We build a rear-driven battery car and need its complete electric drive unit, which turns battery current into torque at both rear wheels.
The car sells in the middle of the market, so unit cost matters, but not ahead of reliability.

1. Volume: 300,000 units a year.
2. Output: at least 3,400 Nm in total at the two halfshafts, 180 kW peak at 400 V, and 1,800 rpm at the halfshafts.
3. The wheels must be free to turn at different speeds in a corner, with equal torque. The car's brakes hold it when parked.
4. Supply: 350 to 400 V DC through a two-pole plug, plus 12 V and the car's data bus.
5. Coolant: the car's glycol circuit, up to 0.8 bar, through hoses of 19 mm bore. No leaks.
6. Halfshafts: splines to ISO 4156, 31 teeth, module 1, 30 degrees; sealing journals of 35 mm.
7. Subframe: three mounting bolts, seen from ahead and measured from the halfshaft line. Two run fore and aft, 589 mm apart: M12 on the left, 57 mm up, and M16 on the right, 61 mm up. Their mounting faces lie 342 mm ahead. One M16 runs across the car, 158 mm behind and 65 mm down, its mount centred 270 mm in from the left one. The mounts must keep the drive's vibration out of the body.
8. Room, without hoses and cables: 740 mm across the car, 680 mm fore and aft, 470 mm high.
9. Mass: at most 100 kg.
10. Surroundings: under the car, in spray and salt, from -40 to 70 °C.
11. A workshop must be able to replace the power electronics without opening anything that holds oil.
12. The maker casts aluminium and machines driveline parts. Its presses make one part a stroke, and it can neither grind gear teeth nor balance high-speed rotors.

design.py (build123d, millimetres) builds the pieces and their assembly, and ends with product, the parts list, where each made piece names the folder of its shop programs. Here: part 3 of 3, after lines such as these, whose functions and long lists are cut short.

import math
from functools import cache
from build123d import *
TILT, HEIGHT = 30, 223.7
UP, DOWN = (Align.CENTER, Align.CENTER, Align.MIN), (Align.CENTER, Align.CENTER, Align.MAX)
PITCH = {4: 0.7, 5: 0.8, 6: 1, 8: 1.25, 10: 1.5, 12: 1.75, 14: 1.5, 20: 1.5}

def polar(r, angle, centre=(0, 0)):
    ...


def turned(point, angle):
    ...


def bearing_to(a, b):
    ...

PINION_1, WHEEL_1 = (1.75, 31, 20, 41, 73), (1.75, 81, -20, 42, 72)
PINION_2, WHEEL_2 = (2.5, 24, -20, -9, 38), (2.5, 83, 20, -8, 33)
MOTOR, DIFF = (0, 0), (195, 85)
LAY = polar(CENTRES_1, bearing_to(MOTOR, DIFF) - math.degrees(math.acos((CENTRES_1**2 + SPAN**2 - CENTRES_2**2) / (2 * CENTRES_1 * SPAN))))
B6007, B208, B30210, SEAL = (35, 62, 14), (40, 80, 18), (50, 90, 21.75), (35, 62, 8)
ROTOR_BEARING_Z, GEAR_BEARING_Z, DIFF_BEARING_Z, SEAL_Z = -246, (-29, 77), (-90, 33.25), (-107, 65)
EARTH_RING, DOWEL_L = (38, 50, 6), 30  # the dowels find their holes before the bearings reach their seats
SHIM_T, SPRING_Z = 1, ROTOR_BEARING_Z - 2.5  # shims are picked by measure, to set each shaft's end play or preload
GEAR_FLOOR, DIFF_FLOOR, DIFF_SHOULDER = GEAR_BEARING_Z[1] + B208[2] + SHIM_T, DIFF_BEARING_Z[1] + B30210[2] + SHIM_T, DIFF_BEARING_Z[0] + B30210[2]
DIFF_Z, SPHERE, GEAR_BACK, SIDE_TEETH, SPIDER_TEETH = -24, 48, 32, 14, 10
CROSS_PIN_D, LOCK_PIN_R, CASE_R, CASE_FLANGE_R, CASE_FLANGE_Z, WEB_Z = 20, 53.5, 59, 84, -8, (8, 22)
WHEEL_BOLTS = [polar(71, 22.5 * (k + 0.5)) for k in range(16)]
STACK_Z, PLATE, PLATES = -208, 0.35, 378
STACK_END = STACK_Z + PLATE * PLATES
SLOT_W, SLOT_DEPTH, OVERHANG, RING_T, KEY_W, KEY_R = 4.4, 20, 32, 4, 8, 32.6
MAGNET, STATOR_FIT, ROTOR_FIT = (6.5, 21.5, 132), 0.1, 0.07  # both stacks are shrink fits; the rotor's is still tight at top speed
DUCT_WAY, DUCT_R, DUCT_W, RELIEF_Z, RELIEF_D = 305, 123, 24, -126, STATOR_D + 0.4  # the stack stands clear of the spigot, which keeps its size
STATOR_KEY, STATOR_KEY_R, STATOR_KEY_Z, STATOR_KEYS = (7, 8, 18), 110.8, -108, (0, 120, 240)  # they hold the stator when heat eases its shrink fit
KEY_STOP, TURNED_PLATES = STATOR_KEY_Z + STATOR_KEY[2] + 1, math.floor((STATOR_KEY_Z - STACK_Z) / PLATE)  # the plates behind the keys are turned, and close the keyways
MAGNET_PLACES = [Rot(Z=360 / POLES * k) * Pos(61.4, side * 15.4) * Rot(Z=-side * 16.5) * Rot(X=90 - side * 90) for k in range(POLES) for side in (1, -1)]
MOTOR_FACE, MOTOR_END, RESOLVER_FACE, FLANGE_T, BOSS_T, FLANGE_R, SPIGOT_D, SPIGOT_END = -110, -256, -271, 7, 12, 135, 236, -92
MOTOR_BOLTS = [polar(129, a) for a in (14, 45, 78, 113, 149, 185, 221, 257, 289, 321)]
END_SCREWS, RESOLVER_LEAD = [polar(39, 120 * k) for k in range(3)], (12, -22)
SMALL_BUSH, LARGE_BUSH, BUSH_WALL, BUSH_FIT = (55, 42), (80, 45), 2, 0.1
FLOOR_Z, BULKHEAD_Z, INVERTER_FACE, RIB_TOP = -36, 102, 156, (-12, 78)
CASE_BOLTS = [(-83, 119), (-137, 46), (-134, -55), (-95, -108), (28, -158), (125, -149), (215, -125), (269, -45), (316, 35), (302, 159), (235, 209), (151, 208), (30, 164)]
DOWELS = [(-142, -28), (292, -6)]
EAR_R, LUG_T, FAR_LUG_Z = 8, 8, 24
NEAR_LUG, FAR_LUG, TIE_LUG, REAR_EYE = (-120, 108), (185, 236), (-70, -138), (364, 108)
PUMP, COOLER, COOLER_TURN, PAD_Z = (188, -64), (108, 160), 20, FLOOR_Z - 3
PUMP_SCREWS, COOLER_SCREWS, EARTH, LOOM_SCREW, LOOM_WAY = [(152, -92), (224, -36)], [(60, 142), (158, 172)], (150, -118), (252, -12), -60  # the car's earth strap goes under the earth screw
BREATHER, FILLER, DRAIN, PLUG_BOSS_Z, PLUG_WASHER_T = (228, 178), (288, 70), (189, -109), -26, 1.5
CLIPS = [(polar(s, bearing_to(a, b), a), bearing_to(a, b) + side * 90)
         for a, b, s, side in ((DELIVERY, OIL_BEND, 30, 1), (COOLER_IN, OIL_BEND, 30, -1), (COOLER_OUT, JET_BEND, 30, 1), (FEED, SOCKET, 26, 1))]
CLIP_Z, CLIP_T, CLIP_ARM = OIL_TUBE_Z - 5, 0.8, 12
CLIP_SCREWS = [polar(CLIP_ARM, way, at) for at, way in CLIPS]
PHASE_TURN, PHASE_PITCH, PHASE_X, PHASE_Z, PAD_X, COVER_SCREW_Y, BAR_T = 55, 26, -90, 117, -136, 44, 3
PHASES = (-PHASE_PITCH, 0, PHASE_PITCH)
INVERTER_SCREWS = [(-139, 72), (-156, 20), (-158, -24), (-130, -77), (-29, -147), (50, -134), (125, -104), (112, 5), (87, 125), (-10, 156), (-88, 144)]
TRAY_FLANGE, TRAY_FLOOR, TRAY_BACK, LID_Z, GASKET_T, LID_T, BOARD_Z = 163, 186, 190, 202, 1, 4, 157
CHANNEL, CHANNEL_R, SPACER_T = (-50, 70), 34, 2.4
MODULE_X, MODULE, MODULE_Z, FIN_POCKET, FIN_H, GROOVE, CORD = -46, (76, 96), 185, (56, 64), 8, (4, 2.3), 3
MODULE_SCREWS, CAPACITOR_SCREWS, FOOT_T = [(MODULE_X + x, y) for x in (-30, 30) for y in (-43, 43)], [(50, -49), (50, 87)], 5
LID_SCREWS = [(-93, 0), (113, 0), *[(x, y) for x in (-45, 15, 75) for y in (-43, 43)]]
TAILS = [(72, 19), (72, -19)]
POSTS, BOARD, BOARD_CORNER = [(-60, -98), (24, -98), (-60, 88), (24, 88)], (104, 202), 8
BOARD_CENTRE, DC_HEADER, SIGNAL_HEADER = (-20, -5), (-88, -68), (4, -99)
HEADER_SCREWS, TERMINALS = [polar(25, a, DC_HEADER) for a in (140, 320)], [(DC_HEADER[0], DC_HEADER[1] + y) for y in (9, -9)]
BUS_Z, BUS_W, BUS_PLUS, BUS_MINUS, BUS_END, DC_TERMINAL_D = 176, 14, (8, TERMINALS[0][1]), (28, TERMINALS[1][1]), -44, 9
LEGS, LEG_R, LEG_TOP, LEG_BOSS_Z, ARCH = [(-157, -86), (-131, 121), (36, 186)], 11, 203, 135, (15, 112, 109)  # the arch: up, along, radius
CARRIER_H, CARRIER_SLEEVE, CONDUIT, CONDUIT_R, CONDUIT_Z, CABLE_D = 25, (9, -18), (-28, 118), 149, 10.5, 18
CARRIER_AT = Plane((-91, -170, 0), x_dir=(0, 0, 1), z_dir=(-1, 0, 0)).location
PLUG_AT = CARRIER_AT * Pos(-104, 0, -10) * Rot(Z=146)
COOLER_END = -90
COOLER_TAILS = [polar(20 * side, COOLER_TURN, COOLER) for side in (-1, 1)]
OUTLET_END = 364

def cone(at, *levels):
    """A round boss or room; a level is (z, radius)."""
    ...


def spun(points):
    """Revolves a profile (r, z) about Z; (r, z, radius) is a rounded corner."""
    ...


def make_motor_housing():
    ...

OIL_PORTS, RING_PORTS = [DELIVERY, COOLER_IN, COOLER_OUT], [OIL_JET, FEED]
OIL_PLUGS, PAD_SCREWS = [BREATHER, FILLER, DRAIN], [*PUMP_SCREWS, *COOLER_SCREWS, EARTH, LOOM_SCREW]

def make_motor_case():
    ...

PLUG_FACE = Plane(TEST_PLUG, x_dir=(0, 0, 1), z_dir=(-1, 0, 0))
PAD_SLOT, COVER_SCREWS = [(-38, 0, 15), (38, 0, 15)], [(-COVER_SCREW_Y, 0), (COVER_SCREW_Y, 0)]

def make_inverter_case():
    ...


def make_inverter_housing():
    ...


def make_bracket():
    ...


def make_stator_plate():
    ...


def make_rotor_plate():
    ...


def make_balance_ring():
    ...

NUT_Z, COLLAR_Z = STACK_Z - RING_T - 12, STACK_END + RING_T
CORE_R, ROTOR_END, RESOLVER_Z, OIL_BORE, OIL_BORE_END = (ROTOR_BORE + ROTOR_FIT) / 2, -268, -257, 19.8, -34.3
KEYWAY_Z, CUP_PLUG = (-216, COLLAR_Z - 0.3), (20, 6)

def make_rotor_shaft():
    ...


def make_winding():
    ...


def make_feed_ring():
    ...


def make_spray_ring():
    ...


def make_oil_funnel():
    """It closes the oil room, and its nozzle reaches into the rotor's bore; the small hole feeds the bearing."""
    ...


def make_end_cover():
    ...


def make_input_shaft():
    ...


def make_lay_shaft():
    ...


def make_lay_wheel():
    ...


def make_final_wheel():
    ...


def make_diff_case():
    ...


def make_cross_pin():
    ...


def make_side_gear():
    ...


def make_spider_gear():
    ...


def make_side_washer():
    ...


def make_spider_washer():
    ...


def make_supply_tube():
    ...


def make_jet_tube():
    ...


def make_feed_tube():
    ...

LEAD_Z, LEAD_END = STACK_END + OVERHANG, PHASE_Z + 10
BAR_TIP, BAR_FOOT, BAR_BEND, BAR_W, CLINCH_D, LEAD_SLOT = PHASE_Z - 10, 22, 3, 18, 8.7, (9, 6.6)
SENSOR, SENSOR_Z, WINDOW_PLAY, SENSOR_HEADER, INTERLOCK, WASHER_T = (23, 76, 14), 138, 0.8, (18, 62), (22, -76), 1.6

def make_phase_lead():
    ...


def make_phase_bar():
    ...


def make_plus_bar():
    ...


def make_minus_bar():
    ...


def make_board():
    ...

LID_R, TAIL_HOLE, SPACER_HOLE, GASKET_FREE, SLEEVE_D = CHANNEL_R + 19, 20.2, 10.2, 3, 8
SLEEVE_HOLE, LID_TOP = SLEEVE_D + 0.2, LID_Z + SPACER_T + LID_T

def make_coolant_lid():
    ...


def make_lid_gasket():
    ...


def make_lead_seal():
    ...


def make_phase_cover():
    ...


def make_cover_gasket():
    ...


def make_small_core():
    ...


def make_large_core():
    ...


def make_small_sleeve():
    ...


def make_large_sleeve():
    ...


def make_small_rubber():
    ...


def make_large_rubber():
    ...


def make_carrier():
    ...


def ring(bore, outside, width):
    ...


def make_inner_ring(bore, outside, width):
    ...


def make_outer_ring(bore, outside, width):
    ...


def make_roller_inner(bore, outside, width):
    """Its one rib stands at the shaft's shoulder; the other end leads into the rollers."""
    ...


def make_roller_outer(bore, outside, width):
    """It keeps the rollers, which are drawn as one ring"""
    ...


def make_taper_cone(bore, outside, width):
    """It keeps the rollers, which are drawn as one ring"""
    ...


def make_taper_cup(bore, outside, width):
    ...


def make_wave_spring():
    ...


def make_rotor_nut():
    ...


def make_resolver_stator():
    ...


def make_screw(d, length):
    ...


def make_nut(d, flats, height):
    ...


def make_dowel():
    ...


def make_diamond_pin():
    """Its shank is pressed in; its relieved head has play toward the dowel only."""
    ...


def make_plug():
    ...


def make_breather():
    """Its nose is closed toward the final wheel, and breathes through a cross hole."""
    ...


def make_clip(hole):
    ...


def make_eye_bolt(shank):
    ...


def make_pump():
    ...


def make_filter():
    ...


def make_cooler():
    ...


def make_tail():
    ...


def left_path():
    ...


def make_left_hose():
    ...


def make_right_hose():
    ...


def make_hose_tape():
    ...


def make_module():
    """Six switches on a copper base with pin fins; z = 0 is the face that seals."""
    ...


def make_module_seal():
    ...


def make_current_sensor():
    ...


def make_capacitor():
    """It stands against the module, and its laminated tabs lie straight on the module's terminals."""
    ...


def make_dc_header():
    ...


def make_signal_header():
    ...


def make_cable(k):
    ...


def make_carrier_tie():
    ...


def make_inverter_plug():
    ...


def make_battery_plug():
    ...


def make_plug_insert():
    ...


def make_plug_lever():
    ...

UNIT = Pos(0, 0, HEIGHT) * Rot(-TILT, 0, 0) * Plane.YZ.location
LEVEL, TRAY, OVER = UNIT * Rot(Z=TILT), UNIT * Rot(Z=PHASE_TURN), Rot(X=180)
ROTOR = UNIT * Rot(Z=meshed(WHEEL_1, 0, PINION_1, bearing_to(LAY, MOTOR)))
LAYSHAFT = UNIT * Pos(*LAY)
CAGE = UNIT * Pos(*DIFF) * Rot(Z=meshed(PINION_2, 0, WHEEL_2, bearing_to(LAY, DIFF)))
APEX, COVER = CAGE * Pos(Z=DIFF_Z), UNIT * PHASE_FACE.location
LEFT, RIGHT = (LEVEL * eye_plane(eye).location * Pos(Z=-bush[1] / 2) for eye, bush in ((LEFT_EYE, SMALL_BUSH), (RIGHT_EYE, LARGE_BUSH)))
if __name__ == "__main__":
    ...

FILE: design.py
    REAR = UNIT * Pos(*REAR_EYE, -LARGE_BUSH[1] / 2)
    GEAR_SEATS = [UNIT * Pos(*MOTOR, z) for z in GEAR_BEARING_Z]

    LAY_SEATS = [UNIT * Pos(*LAY, GEAR_BEARING_Z[0] + B208[2]) * OVER, UNIT * Pos(*LAY, GEAR_BEARING_Z[1])]
    DIFF_SEATS = [UNIT * Pos(*DIFF, DIFF_SHOULDER) * OVER, UNIT * Pos(*DIFF, DIFF_BEARING_Z[1])]
    PLUG_SEATS = [UNIT * Pos(*at, PAD_Z) * OVER for at in OIL_PLUGS] + [UNIT * PLUG_FACE.location]
    stator_plate, rotor_plate, balance_ring, magnet = make_stator_plate(), make_rotor_plate(), make_balance_ring(), Box(*MAGNET)
    side_gear, spider_gear, side_washer, spider_washer, lead, bar = make_side_gear(), make_spider_gear(), make_side_washer(), make_spider_washer(), make_phase_lead(), make_phase_bar()
    large_core, large_rubber, large_sleeve, plug, tail = make_large_core(), make_large_rubber(), make_large_sleeve(), make_plug(), make_tail()
    grommet = spun([(3.8, 0), (6.2, 0), (6.2, 8), (7.5, 8), (7.5, 9.5), (3.8, 9.5)])
    m4, long_m4, m5, m6, short_m6, m8, m8_nut = make_screw(4, 10), make_screw(4, 12), make_screw(5, 10), make_screw(6, 16), make_screw(6, 12), make_screw(8, 25), make_nut(8, 13, 6.8)
    m5_washer, m6_washer, clinch_nut = ring(5.3, 10, 1), ring(6.4, 12, WASHER_T), spun([(3, -0.9), (CLINCH_D / 2, -0.9), (CLINCH_D / 2, 0), (5.5, 0), (5.5, 4), (3, 4)])
    motor_bolt, wheel_bolt, leg_bolt, long_m5, lid_screw, tray_screw = make_screw(8, 20), make_screw(12, 30), make_screw(10, 65), make_screw(5, 12), make_screw(5, 16), make_screw(6, 20)
    phase_bolt = short_m6 + ring(5.9, 12, WASHER_T).moved(Pos(Z=-WASHER_T))
    on_left_hose = lambda s: UNIT * Plane(left_path() @ s, x_dir=(left_path() % s).cross(Vector(0, 0, 1)), z_dir=left_path() % s).location

    assembly = Compound(children=[
        UNIT * make_motor_case(),  # Motor case-1
        UNIT * make_inverter_case(),  # Inverter case-1
        LEVEL * make_motor_housing(),  # Motor housing-1
        TRAY * make_inverter_housing(),  # Inverter housing-1
        LEVEL * make_bracket(),  # Bracket-1
        *[UNIT * Pos(*at, -BOSS_T) * OVER * m8 for at in CASE_BOLTS],  # Case bolt
        *[UNIT * Pos(*at, MOTOR_FACE - FLANGE_T) * OVER * motor_bolt for at in MOTOR_BOLTS],  # Motor bolt
        UNIT * Pos(*DOWELS[0], -10) * make_dowel(),  # Dowel-1
        UNIT * Pos(*DOWELS[1], -10) * Rot(Z=bearing_to(*DOWELS)) * make_diamond_pin(),  # Diamond pin-1
        *[UNIT * Pos(*at, TRAY_FLANGE) * tray_screw for at in INVERTER_SCREWS],  # Inverter screw
        *[UNIT * Pos(*at, LEG_TOP) * leg_bolt for at in LEGS],  # Bracket bolt
        *[UNIT * Pos(Z=STACK_Z + PLATE * k) * Rot(Z=60 * (k < TURNED_PLATES)) * stator_plate for k in range(PLATES)],  # Stator plate
        *[UNIT * Rot(Z=a) * Pos(STATOR_KEY_R + STATOR_KEY[0] / 2, 0, STATOR_KEY_Z) * Box(*STATOR_KEY, align=UP) for a in STATOR_KEYS],  # Stator key
        UNIT * Pos(Z=STACK_Z) * make_winding(),  # Winding-1
        UNIT * Pos(Z=STACK_END) * make_feed_ring(),  # Feed ring-1
        UNIT * Pos(Z=STACK_Z) * OVER * make_spray_ring(),  # Spray ring-1
        *[TRAY * Plane((PHASE_X - BAR_T, y, LEAD_Z), x_dir=(0, 1, 0), z_dir=(1, 0, 0)).location * lead for y in PHASES],  # Phase lead
        ROTOR * make_rotor_shaft(),  # Rotor shaft-1
        *[ROTOR * Pos(Z=STACK_END - PLATE * (k + 1)) * rotor_plate for k in range(PLATES)],  # Rotor plate
        *[ROTOR * Pos(Z=(STACK_Z + STACK_END) / 2) * place * magnet for place in MAGNET_PLACES],  # Magnet
        *[ROTOR * Pos(Z=z) * balance_ring for z in (STACK_END, STACK_Z - RING_T)],  # Balance ring
        ROTOR * Pos(Z=NUT_Z) * make_rotor_nut(),  # Rotor nut-1
        ROTOR * Pos(Z=ROTOR_END + 1) * spun([(0, 5), (9, 5), (9, 0), (CUP_PLUG[0] / 2 + 0.05, 0), (CUP_PLUG[0] / 2 + 0.05, CUP_PLUG[1]), (0, CUP_PLUG[1])]),  # Cup plug-1
        UNIT * Pos(Z=MOTOR_END + 1) * ring(EARTH_RING[0], EARTH_RING[1] + 0.08, EARTH_RING[2]),  # Earthing ring-1
        UNIT * Pos(Z=MOTOR_END + 3.5) * ring(29.6, EARTH_RING[0], 0.8),  # Earthing brush-1
        UNIT * Pos(Z=ROTOR_BEARING_Z) * make_inner_ring(*B6007),  # Rotor bearing inner-1
        UNIT * Pos(Z=ROTOR_BEARING_Z) * make_outer_ring(*B6007),  # Rotor bearing outer-1
        UNIT * Pos(Z=SPRING_Z) * make_wave_spring(),  # Wave spring-1
        UNIT * Pos(Z=RESOLVER_Z - 10) * ring(25, 38, 10),  # Resolver rotor-1
        LEVEL * Pos(Z=RESOLVER_FACE) * make_resolver_stator(),  # Resolver stator-1
        LEVEL * Pos(Z=RESOLVER_FACE - 2) * make_end_cover(),  # End cover-1
        LEVEL * Pos(*RESOLVER_LEAD, RESOLVER_FACE) * spun([(2.3, 0), (4.5, 0), (4.5, -2), (6, -2), (6, -5), (2.3, -5)]),  # Lead grommet-1
        *[LEVEL * Pos(*at, RESOLVER_FACE - 2) * OVER * m5 for at in END_SCREWS],  # End screw
        ROTOR * make_input_shaft(),  # Input shaft-1
        LAYSHAFT * make_lay_shaft(),  # Intermediate shaft-1
        LAYSHAFT * make_lay_wheel(),  # Intermediate wheel-1
        *[place * make_inner_ring(*B208) for place in GEAR_SEATS],  # Gear bearing inner
        *[place * make_outer_ring(*B208) for place in GEAR_SEATS],  # Gear bearing outer
        *[place * make_roller_inner(*B208) for place in LAY_SEATS],  # Intermediate bearing inner
        *[place * make_roller_outer(*B208) for place in LAY_SEATS],  # Intermediate bearing outer
        *[UNIT * Pos(*at, GEAR_FLOOR - SHIM_T) * ring(63, 79.8, SHIM_T) for at in (MOTOR, LAY)],  # Shaft shim
        UNIT * Pos(*DIFF, DIFF_FLOOR - SHIM_T) * ring(80, 89.8, SHIM_T),  # Differential shim-1
        UNIT * make_oil_funnel(),  # Oil funnel-1
        CAGE * make_final_wheel(),  # Final wheel-1
        CAGE * make_diff_case(),  # Differential case-1
        *[CAGE * Pos(*at, WEB_Z[1]) * wheel_bolt for at in WHEEL_BOLTS],  # Wheel bolt
        *[APEX * turn * side_gear for turn in (OVER, Location())],  # Side gear
        *[APEX * Rot(Y=a) * Rot(Z=180 / SPIDER_TEETH) * spider_gear for a in (90, -90)],  # Spider gear
        *[APEX * turn * Pos(Z=GEAR_BACK) * side_washer for turn in (OVER, Location())],  # Side washer
        *[APEX * Rot(Y=a) * spider_washer for a in (90, -90)],  # Spider washer
        APEX * Rot(Y=90) * make_cross_pin(),  # Cross pin-1
        CAGE * Pos(LOCK_PIN_R, 0, WEB_Z[0] - 35.5) * cone((0, 0), (0, 2), (0.5, 2.5), (34.5, 2.5), (35, 2)),  # Lock pin-1
        *[place * make_taper_cone(*B30210) for place in DIFF_SEATS],  # Differential bearing inner
        *[place * make_taper_cup(*B30210) for place in DIFF_SEATS],  # Differential bearing outer
        *[UNIT * Pos(*DIFF, z) * ring(SEAL[0], SEAL[1] + 0.3, SEAL[2]) for z in (SEAL_Z[0] + 1, SEAL_Z[1] - 1)],  # Output seal
        *[UNIT * Pos(*at, PAD_Z) * grommet for at in (*OIL_PORTS, *RING_PORTS)],  # Tube grommet
        UNIT * make_supply_tube(),  # Supply tube-1
        UNIT * make_jet_tube(),  # Jet tube-1
        UNIT * make_feed_tube(),  # Feed tube-1
        *[UNIT * Pos(*at, CLIP_Z) * Rot(Z=way) * make_clip(5.3) for at, way in CLIPS],  # Tube clip
        *[UNIT * Pos(*at, CLIP_Z + CLIP_T) * m5 for at in CLIP_SCREWS],  # Clip screw
        UNIT * Pos(*PUMP, PAD_Z) * make_pump(),  # Oil pump-1
        UNIT * Pos(*PUMP, PAD_Z - 70) * make_filter(),  # Oil filter-1
        UNIT * Pos(*COOLER, PAD_Z) * make_cooler(),  # Oil cooler-1
        *[UNIT * Pos(*at, PAD_Z - 8) * OVER * tray_screw for at in PUMP_SCREWS],  # Pump screw
        *[UNIT * Pos(*at, PAD_Z - 6) * OVER * m6 for at in COOLER_SCREWS],  # Cooler screw
        PLUG_SEATS[0] * Pos(Z=PLUG_WASHER_T) * make_breather(),  # Breather-1
        *[place * Pos(Z=PLUG_WASHER_T) * plug for place in PLUG_SEATS[1:]],  # Plug
        *[place * ring(14.2, 18, PLUG_WASHER_T) for place in PLUG_SEATS],  # Sealing washer
        UNIT * Pos(*EARTH, PAD_Z) * OVER * m6_washer,  # Earth washer-1
        UNIT * Pos(*EARTH, PAD_Z - WASHER_T) * OVER * short_m6,  # Earth screw-1
        UNIT * Pos(*LOOM_SCREW, PAD_Z) * Rot(Z=LOOM_WAY - 90) * OVER * Pos(-CLIP_ARM, 0) * make_clip(6.4),  # Loom clip-1
        UNIT * Pos(*LOOM_SCREW, PAD_Z - CLIP_T) * OVER * short_m6,  # Loom screw-1
        TRAY * Pos(PHASE_X - BAR_T / 2, 0, BULKHEAD_Z) * make_lead_seal(),  # Lead seal-1
        TRAY * Pos(Z=MODULE_Z) * make_module(),  # Power module-1
        TRAY * Pos(Z=MODULE_Z + GROOVE[1] / 2) * make_module_seal(),  # Module seal-1
        *[TRAY * Pos(*at, MODULE_Z - FOOT_T) * OVER * long_m4 for at in MODULE_SCREWS],  # Module screw
        TRAY * Pos(Z=TRAY_FLOOR) * make_capacitor(),  # Capacitor-1
        *[TRAY * Pos(*at, TRAY_FLOOR - FOOT_T) * OVER * long_m4 for at in CAPACITOR_SCREWS],  # Capacitor screw
        TRAY * Pos(Z=LID_Z) * make_dc_header(),  # DC header-1
        *[TRAY * Pos(*at, LID_Z + 3) * long_m5 for at in HEADER_SCREWS],  # Header screw
        *[TRAY * cone(at, (BUS_Z, DC_TERMINAL_D / 2), (LID_Z + 24, DC_TERMINAL_D / 2)) for at in TERMINALS],  # DC terminal
        TRAY * Pos(*SIGNAL_HEADER, TRAY_BACK) * make_signal_header(),  # Signal header-1
        TRAY * Pos(Z=BUS_Z - BAR_T) * make_plus_bar(),  # Plus bar-1
        TRAY * Pos(Z=BUS_Z - BAR_T) * make_minus_bar(),  # Minus bar-1
        *[TRAY * Plane((PHASE_X, y, BAR_TIP), x_dir=(0, 0, 1), z_dir=(1, 0, 0)).location * bar for y in PHASES],  # Phase bar
        TRAY * Pos(PHASE_X + BAR_T / 2, 0, SENSOR_Z) * make_current_sensor(),  # Current sensor-1
        *[TRAY * Pos(PHASE_X + BAR_T, y, PHASE_Z) * Rot(Y=90) * clinch_nut for y in PHASES],  # Phase nut
        *[TRAY * Pos(PHASE_X - BAR_T - WASHER_T, y, PHASE_Z) * Rot(Y=-90) * phase_bolt for y in PHASES],  # Phase bolt
        TRAY * Pos(Z=BOARD_Z) * OVER * make_board(),  # Control board-1
        *[TRAY * Pos(*at, BOARD_Z - 1.6) * OVER * m4 for at in POSTS],  # Board screw
        TRAY * Pos(Z=LID_Z - (GASKET_FREE - SPACER_T) / 2) * make_lid_gasket(),  # Lid gasket-1
        *[TRAY * Pos(*at, LID_Z) * ring(5.3, 10, SPACER_T) for at in LID_SCREWS],  # Lid spacer
        TRAY * Pos(Z=LID_Z + SPACER_T) * make_coolant_lid(),  # Coolant lid-1
        *[TRAY * Pos(*at, LID_TOP) * lid_screw for at in LID_SCREWS],  # Lid screw
        *[TRAY * Pos(*at, LID_TOP) * tail for at in TAILS],  # Hose tail
        COVER * make_cover_gasket(),  # Cover gasket-1
        COVER * Pos(Z=GASKET_T) * make_phase_cover(),  # Phase cover-1
        *[COVER * Pos(*at) * ring(5.3, SLEEVE_D, GASKET_T + 3) for at in COVER_SCREWS],  # Cover sleeve
        *[COVER * Pos(*at, GASKET_T + 3) * m5_washer for at in COVER_SCREWS],  # Cover washer
        *[COVER * Pos(*at, GASKET_T + 4) * long_m5 for at in COVER_SCREWS],  # Cover screw
        LEFT * make_small_core(),  # Small bush core-1
        LEFT * make_small_rubber(),  # Small bush rubber-1
        LEFT * make_small_sleeve(),  # Small bush sleeve-1
        *[place * large_core for place in (RIGHT, REAR)],  # Large bush core
        *[place * large_rubber for place in (RIGHT, REAR)],  # Large bush rubber
        *[place * large_sleeve for place in (RIGHT, REAR * OVER)],  # Large bush sleeve
        UNIT * Pos(*NEAR_LUG, -LUG_T) * OVER * make_eye_bolt(20),  # Eye bolt-1
        UNIT * Pos(*FAR_LUG, 64) * make_eye_bolt(52),  # Long eye bolt-1
        *[UNIT * Pos(*at, z) * m8_nut for at, z in ((NEAR_LUG, 0), (FAR_LUG, FAR_LUG_Z - 6.8))],  # Eye nut
        UNIT * make_left_hose(),  # Left hose-1
        UNIT * make_right_hose(),  # Right hose-1
        *[on_left_hose(s) * ring(24.8, 27.5, 4) for s in (0.745, 0.952)],  # Hose tie
        on_left_hose(0.615) * make_hose_tape(),  # Hose tape-1
        *[place * ring(23.4, 25, 12) for place in (*[UNIT * Pos(*at, COOLER_END - 16) for at in COOLER_TAILS], TRAY * Pos(*TAILS[0], LID_TOP + 10))],  # Hose clamp
        TRAY * Pos(*TAILS[0], OUTLET_END - 26) * ring(23.8, 26.8, 25),  # Hose sleeve-1
        TRAY * make_inverter_plug(),  # Inverter plug-1
        UNIT * make_cable(0),  # Plus cable-1
        UNIT * make_cable(1),  # Minus cable-1
        UNIT * CARRIER_AT * make_carrier_tie(),  # Carrier tie-1
        UNIT * CARRIER_AT * make_carrier(),  # Cable carrier-1
        UNIT * CARRIER_AT * Pos(*CARRIER_SLEEVE, CARRIER_H - 5) * ring(7, 11.1, 5.5),  # Carrier sleeve-1
        UNIT * PLUG_AT * make_battery_plug(),  # Battery plug-1
        UNIT * PLUG_AT * Pos(70, 0, 30) * make_plug_insert(),  # Plug insert-1
        UNIT * PLUG_AT * Pos(48, 26, 10) * make_plug_lever(),  # Plug lever-1
    ])

    def point(place, *p):
        return list((place * Pos(*p)).position)

    def way(place, *p):
        return [b - a for a, b in zip(point(place), point(place, *p))]

    def copies(name, count):
        return [f"{name}-{k + 1}" for k in range(count)]

    def put(names, side=None, travel=60):
        return {"put": names if isinstance(names, list) else [names], **({"from": side, "travel": travel} if side else {})}

    def made(name, material, finish):
        return {name: {"folder": name.lower().replace(" ", "_"), "material": material, "finish": finish}}

    def bought(name, finish, material, **more):
        return {"bought": name, "finish": finish, "material": material, **more}

    def thread(d, start, end, pitch=None, male=True):
        return [{"male": male, "d": d, "pitch": pitch or PITCH[d], "from": [0, 0, start], "to": [0, 0, end]}]

    def cable(d, finish, *points):
        ahead = [[b - a for a, b in zip(p, q)] for p, q in zip(points[:1] + points, points[1:] + points[-1:])]
        return {"d": d, "finish": finish, "through": [["frame", point(UNIT, *p), way(UNIT, *Vector(v).normalized())] for p, v in zip(points, ahead)]}

    def hinge(name, on, place, axis=(0, 0, 1)):
        return {"name": name, "type": "hinge", "on": on, "moves": name, "at": point(place), "axis": way(place, *axis)}

    def bearing(name, k):
        return [f"{name} bearing inner-{k}", f"{name} bearing outer-{k}"]

    TO_RIGHT, TO_LEFT, FRONT, OUTWARD = [1, 0, 0], [-1, 0, 0], way(UNIT, -1, 0, 0), way(COVER, 0, 0, 1)
    GEAR_STEEL, ORANGE = "case-hardening steel 16MnCr5", "#ee6428 plastic"
    STATOR_PLATES, ROTOR_PLATES, MAGNETS = copies("Stator plate", PLATES), copies("Rotor plate", PLATES), copies("Magnet", len(MAGNET_PLACES))
    GROMMETS, CLAMPS = copies("Tube grommet", 5), copies("Hose clamp", 3)
    TUBES = ["Supply tube-1"] * 2 + ["Jet tube-1"] * 2 + ["Feed tube-1"]
    # The leads of resolver and pump end at the signal header; their branch to the car (12 V, bus, pump supply) is left off
    LOOM = [*[(*polar(s, LOOM_WAY, polar(CLIP_ARM, LOOM_WAY + 90, LOOM_SCREW)), PAD_Z - 5) for s in (-12, 0, 14)], (298, -46, -28), (300, -50, 60), (200, -60, 200), (116, -56, 226), (*turned(SIGNAL_HEADER, PHASE_TURN), TRAY_BACK + 8)]
    SENSOR_LEAD = [((PHASE_X + 13, 20), 145), ((-50, 24), 140), ((-5, 48), 138), (SENSOR_HEADER, 142), (SENSOR_HEADER, BOARD_Z - 1.6)]
    INTERLOCK_LEAD = [((DC_HEADER[0] - 11, DC_HEADER[1]), TRAY_FLOOR - 3), ((-99, -68), 165), ((-85, -68), 143), ((-30, -68), 137), ((12, -74), 138), (INTERLOCK, 143), (INTERLOCK, BOARD_Z - 1.6)]

    product = {
        "name": "Electric drive unit", "yearly": 300000, "part_of": "electric car", "stands": False,
        "mounted": ["Small bush core-1", "Large bush core-1"],  # the car holds the rear core too, across the other two
        "pieces": {
            **{k: v for name in ("Motor case", "Inverter case", "Motor housing", "Inverter housing", "Bracket") for k, v in made(name, "aluminium A380", "aluminium").items()},
            **{k: v for name in ("Rotor shaft", "Input shaft", "Intermediate shaft", "Intermediate wheel", "Final wheel", "Side gear", "Spider gear", "Cross pin") for k, v in made(name, GEAR_STEEL, "steel").items()},
            **{k: v for name in ("Phase lead", "Phase bar", "Plus bar", "Minus bar") for k, v in made(name, "copper", "copper").items()},
            **{k: v for name in ("Stator plate", "Rotor plate") for k, v in made(name, "electrical steel M270-35A", "steel").items()},
            **made("Side washer", "steel C45", "blackened steel"), **made("Spider washer", "steel DC01", "blackened steel"),
            **{k: v for name in ("Feed ring", "Spray ring", "Oil funnel") for k, v in made(name, "PPS-GF40", "black plastic").items()},
            **{k: v for name in ("Small bush sleeve", "Large bush sleeve") for k, v in made(name, "aluminium 6061-T6", "black paint").items()},
            **{k: v for name in ("End cover", "Coolant lid", "Balance ring") for k, v in made(name, "aluminium 5052-H32", "aluminium").items()},
            **{k: v for name in ("Small bush core", "Large bush core") for k, v in made(name, "aluminium 6061-T6", "aluminium").items()},
            **{k: v for name in ("Small bush rubber", "Large bush rubber") for k, v in made(name, "rubber NR", "black rubber").items()},
            **{k: v for name in ("Lid gasket", "Cover gasket") for k, v in made(name, "rubber EPDM", "black rubber").items()},
            **{k: v for name in ("Supply tube", "Jet tube", "Feed tube") for k, v in made(name, "mild steel S235", "steel").items()},
            **{k: v for name in ("Phase cover", "Cable carrier") for k, v in made(name, "PA6-GF30 V0", ORANGE).items()},
            **made("Differential case", "ductile iron", "cast iron"), **made("Lead seal", "rubber FKM", "black rubber"), **made("Control board", "FR4", "green"),
            # Screws are class 10.9, the wheel bolts 12.9; all carry a locking patch, which also seals the cover screws
            **{name: {"bought": size, **({"finish": "zinc steel"} if "ISO4762" in size else {})} for name, size in {
                "Case bolt": "ISO4762 M8x25", "Motor bolt": "ISO4762 M8x20", "Inverter screw": "ISO4762 M6x20", "Pump screw": "ISO4762 M6x20", "Cooler screw": "ISO4762 M6x16",
                "Header screw": "ISO4762 M5x12", "Bracket bolt": "ISO4762 M10x65", "Wheel bolt": "ISO4762 M12x30", "End screw": "ISO4762 M5x10", "Cover screw": "ISO4762 M5x12",
                "Lid screw": "ISO4762 M5x16", "Board screw": "ISO4762 M4x10", "Module screw": "ISO4762 M4x12", "Capacitor screw": "ISO4762 M4x12", "Phase nut": "CLINCH M6", "Eye nut": "ISO4032 M8", "Dowel": "ISO2338 8x30", "Lock pin": "ISO2338 5x35",
                "Clip screw": "ISO4762 M5x10", "Loom screw": "ISO4762 M6x12", "Earth screw": "ISO4762 M6x12", "Earth washer": "ISO7089 M6", "Cover washer": "ISO7089 M5"}.items()},
            **{f"{name} bearing {side}": bought(kind, "steel", "bearing steel 100Cr6") for side in ("inner", "outer") for name, kind in (
                ("Rotor", "high-speed ball bearing 6007, greased for life, 35 x 62 x 14"), ("Gear", "high-speed ball bearing 6208, 40 x 80 x 18, with anti-creep O-rings in its outer ring"),
                ("Intermediate", "cylindrical roller bearing NJ 208, 40 x 80 x 18"), ("Differential", "taper roller bearing 30210, 50 x 90 x 21.75"))},
            "Shaft shim": bought("shim ring DIN 988 63 x 80", "steel", "steel"), "Differential shim": bought("taper bearing shim 80 x 90", "steel", "steel"),
            "Phase bolt": bought("screw M6x12 with captive washer, ISO 10644", "zinc steel", "steel", threads=thread(6, -WASHER_T, -12)),
            "Lid spacer": bought("spacer sleeve 5.3 x 10 x 2.4", "zinc steel", "steel"), "Cup plug": bought("cup plug DIN 443 20", "zinc steel", "steel"),
            "Earthing ring": bought("shaft earthing ring 30 x 50 x 6", "aluminium", "aluminium"), "Earthing brush": bought("shaft earthing ring 30 x 50 x 6", "black plastic", "carbon fibre", flexible=True),
            "Module seal": bought("O-ring 78 x 3", "black rubber", "rubber EPDM"),
            "Stator key": bought("parallel key DIN 6885 B 8 x 7 x 18", "steel", "steel C45"),
            "Winding": bought("enamelled copper wire, wound as three phases in star, 18 turns in series, 400 V 200 kW, with thermistor", "copper", "copper", grams=6500),
            "Magnet": bought("segmented NdFeB magnet N45UH 132 x 21.5 x 6.5", "nickel", "NdFeB", grams=140),
            "Rotor nut": bought("shaft nut M65x2 with locking insert", "steel", "steel", threads=thread(65, 0, 12, 2, False)),
            "Wave spring": bought("nested wave spring 61 x 56, 5 free, 600 N at 2.5", "steel", "spring steel", flexible=True),
            "Resolver rotor": bought("resolver 62 x 25", "steel", "steel"), "Resolver stator": bought("resolver 62 x 25", "black plastic", "steel"),
            "Output seal": bought("radial shaft seal 35 x 62 x 8", "black rubber", "rubber FKM"),
            "Tube grommet": bought("flanged sealing grommet 8 x 12 x 8", "black rubber", "rubber FKM"),
            "Lead grommet": bought("sealing grommet 5 x 8.6 x 2", "black rubber", "rubber FKM"),
            "Diamond pin": bought("diamond locating pin 8 x 30", "steel", "steel"),
            "Oil pump": bought("electric oil pump 12 V 150 W with filter head and port seals", "aluminium", "aluminium", grams=900, threads=thread(20, -70, -82)),
            "Oil filter": bought("spin-on oil filter M20x1.5", "black paint", "steel", grams=250, threads=thread(20, 0, -12, male=False)),
            "Oil cooler": bought("brazed plate oil cooler with port seals", "aluminium", "aluminium", grams=450),
            "Breather": bought("breather M14x1.5 with splash baffle", "black plastic", "PA6", threads=thread(14, 0, -12)),
            "Plug": bought("screw plug DIN 908 M14x1.5", "zinc steel", "steel", threads=thread(14, 0, -12)),
            "Sealing washer": bought("sealing ring DIN 7603 A 14 x 18", "aluminium", "aluminium"),
            "Tube clip": bought("P-clip 8 x 12 for M5", "zinc steel", "steel", flexible=True), "Loom clip": bought("P-clip 8 x 12 for M6", "zinc steel", "steel", flexible=True),
            "Power module": bought("silicon carbide six-pack module 750 V 820 A with pin fins and temperature diodes", "black plastic", "copper", grams=420),
            "Capacitor": bought("DC-link film capacitor 450 V 500 uF with discharge resistor", "black plastic", "copper", grams=450),
            "Current sensor": bought("three-phase Hall current sensor 1200 A, 3.3 V", "black plastic", "PBT-GF30", grams=90),
            "DC header": bought("sealed two-pole DC header 450 V with flange and interlock", ORANGE, "PBT-GF30"), "DC terminal": bought("sealed two-pole DC header 450 V with flange and interlock", "copper", "copper"),
            "Signal header": bought("sealed 14-way signal header", "black plastic", "PBT-GF30"),
            "Hose tail": bought("weld-on hose tail for a bore of 19", "aluminium", "aluminium 5052-H32"),
            "Eye bolt": bought("lifting eye bolt M8x20", "zinc steel", "steel", threads=thread(8, 0, -20)),
            "Long eye bolt": bought("lifting eye bolt M8x52, class 10.9", "blackened steel", "steel", threads=thread(8, 0, -52)),
            "Left hose": bought("corrugated coolant hose, bore 19, with braided sleeve", "black rubber", "rubber EPDM", flexible=True),
            "Right hose": bought("corrugated coolant hose, bore 19", "black rubber", "rubber EPDM", flexible=True),
            "Hose tie": bought("cable tie 4 wide", "#cfcab8 plastic", "PA6", flexible=True), "Hose sleeve": bought("hose clip 24 x 25", "#b9b9b0 plastic", "PA6", flexible=True),
            "Hose tape": bought("adhesive cloth tape 14 wide", "black rubber", "fabric", flexible=True),
            "Hose clamp": bought("spring band hose clamp 24 x 12", "blackened steel", "spring steel", flexible=True),
            "Inverter plug": bought("right-angle two-pole DC plug 450 V with latch", ORANGE, "PA6-GF30", grams=260),
            "Battery plug": bought("two-pole DC plug 450 V with lever", ORANGE, "PA6-GF30", grams=200),
            "Plug insert": bought("two-pole DC plug 450 V with lever", "#d8d0b0 plastic", "PBT-GF30"),
            "Plug lever": bought("two-pole DC plug 450 V with lever", "#2c3034 plastic", "PA6-GF30"),
            **{name: bought("shielded DC cable 50 mm2, 18 across", ORANGE, "silicone", flexible=True, grams=260) for name in ("Plus cable", "Minus cable")},
            "Carrier tie": bought("cable tie 2.6 x 300", "black plastic", "PA6", flexible=True),
            "Cover sleeve": bought("spacer sleeve 5.3 x 8 x 4", "zinc steel", "steel"),
            "Carrier sleeve": bought("knurled heat-set bush 7 x 11 x 5.5", "zinc steel", "steel")},
        "bodies": {
            "frame": ["Motor case-1"],
            "rotor": ["Rotor shaft-1", "Input shaft-1", *ROTOR_PLATES, *MAGNETS, *copies("Balance ring", 2), "Rotor nut-1", "Cup plug-1", "Rotor bearing inner-1", "Resolver rotor-1", *copies("Gear bearing inner", 2)],
            "intermediate": ["Intermediate shaft-1", "Intermediate wheel-1", *copies("Intermediate bearing inner", 2)],
            "differential": ["Differential case-1", "Final wheel-1", *copies("Wheel bolt", len(WHEEL_BOLTS)), "Cross pin-1", "Lock pin-1", *copies("Differential bearing inner", 2),
                             *copies("Side washer", 2), *copies("Spider washer", 2)],
            "left output": ["Side gear-1"], "right output": ["Side gear-2"], "spider 1": ["Spider gear-1"], "spider 2": ["Spider gear-2"]},
        "joins": [
            *[[a, b, "glue"] for a, b in zip(STATOR_PLATES, STATOR_PLATES[1:])], *[[a, "Motor housing-1", "press"] for a in STATOR_PLATES[:math.ceil((RELIEF_Z - STACK_Z) / PLATE)]],
            *[[a, "Rotor shaft-1", "press"] for a in (*ROTOR_PLATES, *copies("Balance ring", 2), "Cup plug-1")], ["Earthing ring-1", "Motor housing-1", "press"],
            ["Spray ring-1", STATOR_PLATES[0], "glue"], ["Feed ring-1", STATOR_PLATES[-1], "glue"], ["Intermediate wheel-1", "Intermediate shaft-1", "press"],
            # The roller bearings' outer rings are pressed into the bare cases; the inner rings enter them with the shafts
            *[[f"{name} bearing outer-{k}", case, "press"] for name in ("Intermediate", "Differential") for k, case in ((1, "Motor case-1"), (2, "Inverter case-1"))],
            ["Winding-1", "Stator plate-1", "glue"], *[[a, "Winding-1", "weld"] for a in copies("Phase lead", 3)], *[[a, "Rotor plate-1", "glue"] for a in MAGNETS],
            ["Rotor bearing inner-1", "Rotor shaft-1", "press"], ["Resolver rotor-1", "Rotor shaft-1", "press"], *[[a, "Motor housing-1", "glue"] for a in ("Resolver stator-1", *copies("Stator key", 3))],  # retaining compound
            *[[a, shaft, "press"] for name, shaft in (("Gear", "Input shaft-1"), ("Intermediate", "Intermediate shaft-1")) for a in copies(f"{name} bearing inner", 2)],
            ["Differential bearing inner-1", "Differential case-1", "press"], ["Differential bearing inner-2", "Final wheel-1", "press"], ["Lock pin-1", "Differential case-1", "press"],
            *[[a, "Motor case-1", "press"] for a in ("Dowel-1", "Diamond pin-1", "Output seal-1", *GROMMETS, "Large bush sleeve-2")],
            *[[tube, a, "press"] for tube, a in zip(TUBES, GROMMETS)], *[[a, tube, "clamp"] for a, tube in zip(copies("Tube clip", 4), TUBES[:3] + TUBES[4:])],
            ["Output seal-2", "Inverter case-1", "press"], ["Lead seal-1", "Inverter case-1", "press"], ["Lead grommet-1", "End cover-1", "press"], ["Cover gasket-1", "Inverter case-1", "press"],
            ["Motor case-1", "Inverter case-1", "glue"], ["Motor case-1", "Motor housing-1", "glue"], ["Inverter case-1", "Inverter housing-1", "glue"], ["End cover-1", "Motor housing-1", "glue"],  # flange sealant
            ["Signal header-1", "Inverter housing-1", "glue"],
            *[[a, b, "weld"] for a, terminal in zip(("Plus bar-1", "Minus bar-1"), copies("DC terminal", 2)) for b in ("Capacitor-1", terminal)],
            *[[a, "Power module-1", "weld"] for a in ("Capacitor-1", *copies("Phase bar", 3))],  # bars and tabs are laser welded
            *[[a, b, "press"] for a, b in zip(copies("Phase nut", 3), copies("Phase bar", 3))], *[[a, "Current sensor-1", "glue"] for a in copies("Phase bar", 3)],
            *[[a, "Coolant lid-1", "weld"] for a in copies("Hose tail", 2)], *[[a, "Control board-1", "solder"] for a in ("Power module-1", "Signal header-1")],
            *[[f"{size} bush rubber-{k}", f"{size} bush {part}-{k}", "overmould"] for size, k in (("Small", 1), ("Large", 1), ("Large", 2)) for part in ("core", "sleeve")],
            ["Small bush sleeve-1", "Motor housing-1", "press"], ["Large bush sleeve-1", "Bracket-1", "press"],
            ["Left hose-1", "Oil cooler-1", "press"], ["Right hose-1", "Oil cooler-1", "press"], ["Right hose-1", "Hose tail-1", "press"],
            *[[a, "Left hose-1", "tie"] for a in copies("Hose tie", 2)], ["Hose tape-1", "Left hose-1", "glue"],
            [CLAMPS[0], "Left hose-1", "clamp"], *[[a, "Right hose-1", "clamp"] for a in (*CLAMPS[1:], "Hose sleeve-1")],
            ["Inverter plug-1", "DC header-1", "press"], ["Carrier sleeve-1", "Cable carrier-1", "press"],  # the plug latches; the sleeve goes in hot, and its knurl is undrawn
            *[[a, b, "crimp"] for a in ("Plus cable-1", "Minus cable-1") for b in ("Inverter plug-1", "Battery plug-1")], ["Carrier tie-1", "Cable carrier-1", "tie"], ["Carrier tie-1", "Motor case-1", "linked"]],
        "joints": [hinge("rotor", "frame", UNIT), hinge("intermediate", "frame", LAYSHAFT), hinge("differential", "frame", CAGE),
                   hinge("left output", "differential", APEX), hinge("right output", "differential", APEX),
                   hinge("spider 1", "differential", APEX, (1, 0, 0)), hinge("spider 2", "differential", APEX, (-1, 0, 0))],
        "couples": [
            {"follows": "intermediate", "drive": "rotor", "ratio": -PINION_1[1] / WHEEL_1[1], "between": ["Intermediate wheel-1", "Input shaft-1"]},
            {"follows": "differential", "drive": "intermediate", "ratio": -PINION_2[1] / WHEEL_2[1], "between": ["Final wheel-1", "Intermediate shaft-1"]},
            *[{"follows": f"spider {k}", "drive": "left output", "ratio": SIDE_TEETH / SPIDER_TEETH, "between": [f"Spider gear-{k}", "Side gear-1"]} for k in (1, 2)],
            {"follows": "right output", "drive": "spider 1", "ratio": -SPIDER_TEETH / SIDE_TEETH, "between": ["Side gear-2", "Spider gear-1"]}],
        "cables": [cable(5, "black plastic", (*turned(RESOLVER_LEAD, TILT), RESOLVER_FACE - 8), (50, -14, -292), (160, -12, -260), (235, 15, -110), (246, 22, -62), *LOOM),
                   cable(5, "black plastic", (PUMP[0] + 33, PUMP[1], -80), (246, -48, -86), (244, 8, -80), (246, 22, -62), *LOOM),
                   *[cable(3, "black plastic", *[(*turned(at, PHASE_TURN), z) for at, z in lead]) for lead in (SENSOR_LEAD, INTERLOCK_LEAD)]],
        "order": [
            *[{"group": f"spider {k}", "steps": [put(f"Spider gear-{k}"), put(f"Spider washer-{k}", way(CAGE, side, 0, 0), 20)]} for k, side in ((1, 1), (2, -1))],
            {"group": "differential", "steps": [
                put("Differential case-1"), put("Side washer-1", TO_RIGHT, 90), put("Side gear-1", TO_RIGHT, 90), put("@spider 1", TO_RIGHT, 80), put("@spider 2", TO_RIGHT, 80), put("Cross pin-1", way(CAGE, 1, 0, 0), 150),
                put("Lock pin-1", TO_RIGHT), put("Side gear-2", TO_RIGHT), put("Side washer-2", TO_RIGHT), put("Final wheel-1", TO_RIGHT), put(copies("Wheel bolt", len(WHEEL_BOLTS)), TO_RIGHT, 70), put("Differential bearing inner-1", TO_LEFT), put("Differential bearing inner-2", TO_RIGHT)]},
            {"group": "input", "steps": [put("Input shaft-1"), put(bearing("Gear", 1), TO_LEFT), put(bearing("Gear", 2), TO_RIGHT)]},
            {"group": "gears", "steps": [
                put("Intermediate shaft-1"), put("Intermediate wheel-1", TO_RIGHT, 70), put("Intermediate bearing inner-1", TO_LEFT), put("Intermediate bearing inner-2", TO_RIGHT),
                put("@input", way(UNIT, *polar(1, bearing_to(LAY, MOTOR))), 60), put("@differential", way(UNIT, *polar(1, bearing_to(LAY, DIFF))), 90)]},
            {"group": "rotor", "steps": [
                put("Rotor shaft-1"), put("Cup plug-1", TO_LEFT), *[put(a, TO_LEFT, 220) for a in ("Balance ring-1", *ROTOR_PLATES)], put(MAGNETS, TO_LEFT, 220),
                put("Balance ring-2", TO_LEFT, 80), put("Rotor nut-1", TO_LEFT, 80), put(bearing("Rotor", 1), TO_LEFT)]},
            {"group": "stator", "steps": [put(STATOR_PLATES[0]), *[put(a, TO_RIGHT, 10) for a in STATOR_PLATES[1:]], {"put": ["Winding-1"], "in_place": "wound"}, put(copies("Phase lead", 3), TO_RIGHT),
                                          put("Spray ring-1", TO_LEFT), put("Feed ring-1", TO_RIGHT, 220)]},
            # The rubbers are moulded between core and sleeve, not pushed on
            {"group": "small bush", "steps": [put("Small bush core-1"), put("Small bush rubber-1", [0, -1, 0]), put("Small bush sleeve-1", [0, -1, 0])]},
            *[{"group": f"large bush {k}", "steps": [put(f"Large bush core-{k}"), put(f"Large bush rubber-{k}", side), put(f"Large bush sleeve-{k}", side)]} for k, side in ((1, [0, -1, 0]), (2, TO_LEFT))],
            {"group": "motor", "steps": [put("Motor housing-1"), put("Wave spring-1", TO_RIGHT, 170), put("@stator", TO_RIGHT, 180), put(copies("Stator key", 3), TO_RIGHT, 40), put("@small bush", [0, -1, 0], 90)]},
            {"group": "power stage", "steps": [put("Power module-1"), put("Capacitor-1", TO_LEFT), put(copies("Phase bar", 3), TO_LEFT), put("Current sensor-1", TO_LEFT), put(copies("Phase nut", 3), way(TRAY, 1, 0, 0), 20)]},
            {"group": "carrier", "steps": [put("Cable carrier-1"), put("Carrier sleeve-1", FRONT)]},
            {"group": "lid", "steps": [put("Coolant lid-1"), put(copies("Hose tail", 2), TO_RIGHT)]},
            {"group": "inverter", "steps": [
                put("Inverter housing-1"), put("Module seal-1", TO_LEFT), put("@power stage", TO_LEFT), put([*copies("Module screw", 4), *copies("Capacitor screw", 2)], TO_LEFT),
                put(["DC header-1", *copies("DC terminal", 2)], TO_RIGHT), put(copies("Header screw", 2), TO_RIGHT), put(["Plus bar-1", "Minus bar-1"], TO_LEFT),
                put("Signal header-1", TO_RIGHT), put("Control board-1", TO_LEFT, 70), put(copies("Board screw", 4), TO_LEFT),
                put("Lid gasket-1", TO_RIGHT), put(copies("Lid spacer", 8), TO_RIGHT), put("@lid", TO_RIGHT), put(copies("Lid screw", 8), TO_RIGHT)]},
            {"group": "inverter case", "steps": [put("Inverter case-1"), put("Oil funnel-1", TO_LEFT, 120), put([*copies("Shaft shim", 2), "Differential shim-1"], TO_LEFT, 120),  # grease holds the shims
                                                 put(["Intermediate bearing outer-2", "Differential bearing outer-2"], TO_LEFT, 120)]},
            put("Motor case-1"), put(["Intermediate bearing outer-1", "Differential bearing outer-1"], TO_RIGHT, 120), put([*GROMMETS, "Dowel-1", "Diamond pin-1"], TO_RIGHT), put(["Supply tube-1", "Jet tube-1", "Feed tube-1"], TO_RIGHT, 70),
            {"put": copies("Tube clip", 4), "in_place": "opened"}, put(copies("Clip screw", 4), TO_RIGHT),
            put("@gears", TO_RIGHT, 120), put("@inverter case", TO_RIGHT, 120),
            put(copies("Case bolt", len(CASE_BOLTS)), TO_LEFT, 130), put("@rotor", TO_LEFT, 160), put("@motor", TO_LEFT, 420), put("Lead seal-1", TO_RIGHT, 70),
            *[{"put": [a], "path": [[-30, 0, 0], way(UNIT, *polar(60, bearing_to(MOTOR, at)))]} for a, at in zip(copies("Motor bolt", 10), MOTOR_BOLTS)],
            put(["Earthing ring-1", "Earthing brush-1"], TO_LEFT), put("Resolver rotor-1", TO_LEFT), put("Resolver stator-1", TO_LEFT), put("End cover-1", TO_LEFT), put(["Lead grommet-1", *copies("End screw", 3)], TO_LEFT),
            put("@inverter", TO_RIGHT, 80), put(copies("Inverter screw", len(INVERTER_SCREWS)), TO_RIGHT, 100), put(copies("Phase bolt", 3), OUTWARD, 100),
            put("Cover gasket-1", OUTWARD), put("Phase cover-1", OUTWARD), *[put(copies(name, 2), OUTWARD) for name in ("Cover sleeve", "Cover washer", "Cover screw")],
            put("Output seal-1", TO_LEFT), put("Output seal-2", TO_RIGHT),
            put([*copies("Sealing washer", 3), "Earth washer-1", "Loom clip-1"], TO_LEFT), put(["Breather-1", *copies("Plug", 2), "Earth screw-1", "Loom screw-1"], TO_LEFT), put("Sealing washer-4", FRONT), put("Plug-3", FRONT),
            put(["Oil pump-1", "Oil cooler-1"], TO_LEFT), put([*copies("Pump screw", 2), *copies("Cooler screw", 2)], TO_LEFT, 100), put("Oil filter-1", TO_LEFT),
            put("@large bush 2", TO_LEFT, 70), put("Inverter plug-1", TO_RIGHT), put("Bracket-1", TO_RIGHT, 120), put(copies("Bracket bolt", 3), TO_RIGHT, 120), put("@large bush 1", [0, -1, 0], 110),
            put("Eye bolt-1", TO_LEFT, 40), put("Eye nut-1", TO_RIGHT, 15), put("Long eye bolt-1", TO_RIGHT), put("Eye nut-2", TO_LEFT, 20),
            # Hoses are bent and pushed on with their clamps round them; the cables come crimped to both plugs
            *[{"put": [a], "in_place": "threaded"} for a in ("Left hose-1", "Right hose-1")], {"put": [*copies("Hose tie", 2), "Hose tape-1"], "in_place": "tied"}, {"put": [*CLAMPS, "Hose sleeve-1"], "in_place": "opened"},
            put(["Battery plug-1", "Plug insert-1", "Plug lever-1"], way(UNIT, 0, -1, 0), 80), {"put": ["Plus cable-1", "Minus cable-1"], "in_place": "threaded"},
            put("@carrier", FRONT), {"put": ["Carrier tie-1"], "in_place": "tied"}],
        "tolerances": {name: {"general": "ISO 2768-mK", "datums": [[*polar(128, 0, DIFF), 0], *[[*at, 5 * side] for at in DOWELS]],
                              "features": [{"at": [*at, z + 9], "position": 0.06} for at, z in ((MOTOR, GEAR_BEARING_Z[k]), (LAY, GEAR_BEARING_Z[k]), (DIFF, DIFF_BEARING_Z[k]))]}
                       for name, k, side in (("Motor case", 0, -1), ("Inverter case", 1, 1))},
        "show": [{"move": {"rotor": 1630}, "seconds": 4, "steady": True}, {"move": {"rotor": 2440, "left output": 180}, "seconds": 2, "steady": True}],
        "spec": {"volts": 400, "watts": 200000, "use": "vehicle", "rpm": 18000, "celsius": [-40, 105], "ambient": 70, "grams": 85000, "loads": [{"joint": "rotor", "newton_metres": 420}],
                 "flows": [{"of": "coolant", "bar": 0.8, "bore": 12, "in": point(TRAY, *TAILS[1], LID_TOP + 24), "out": point(on_left_hose(0.99))}]}}
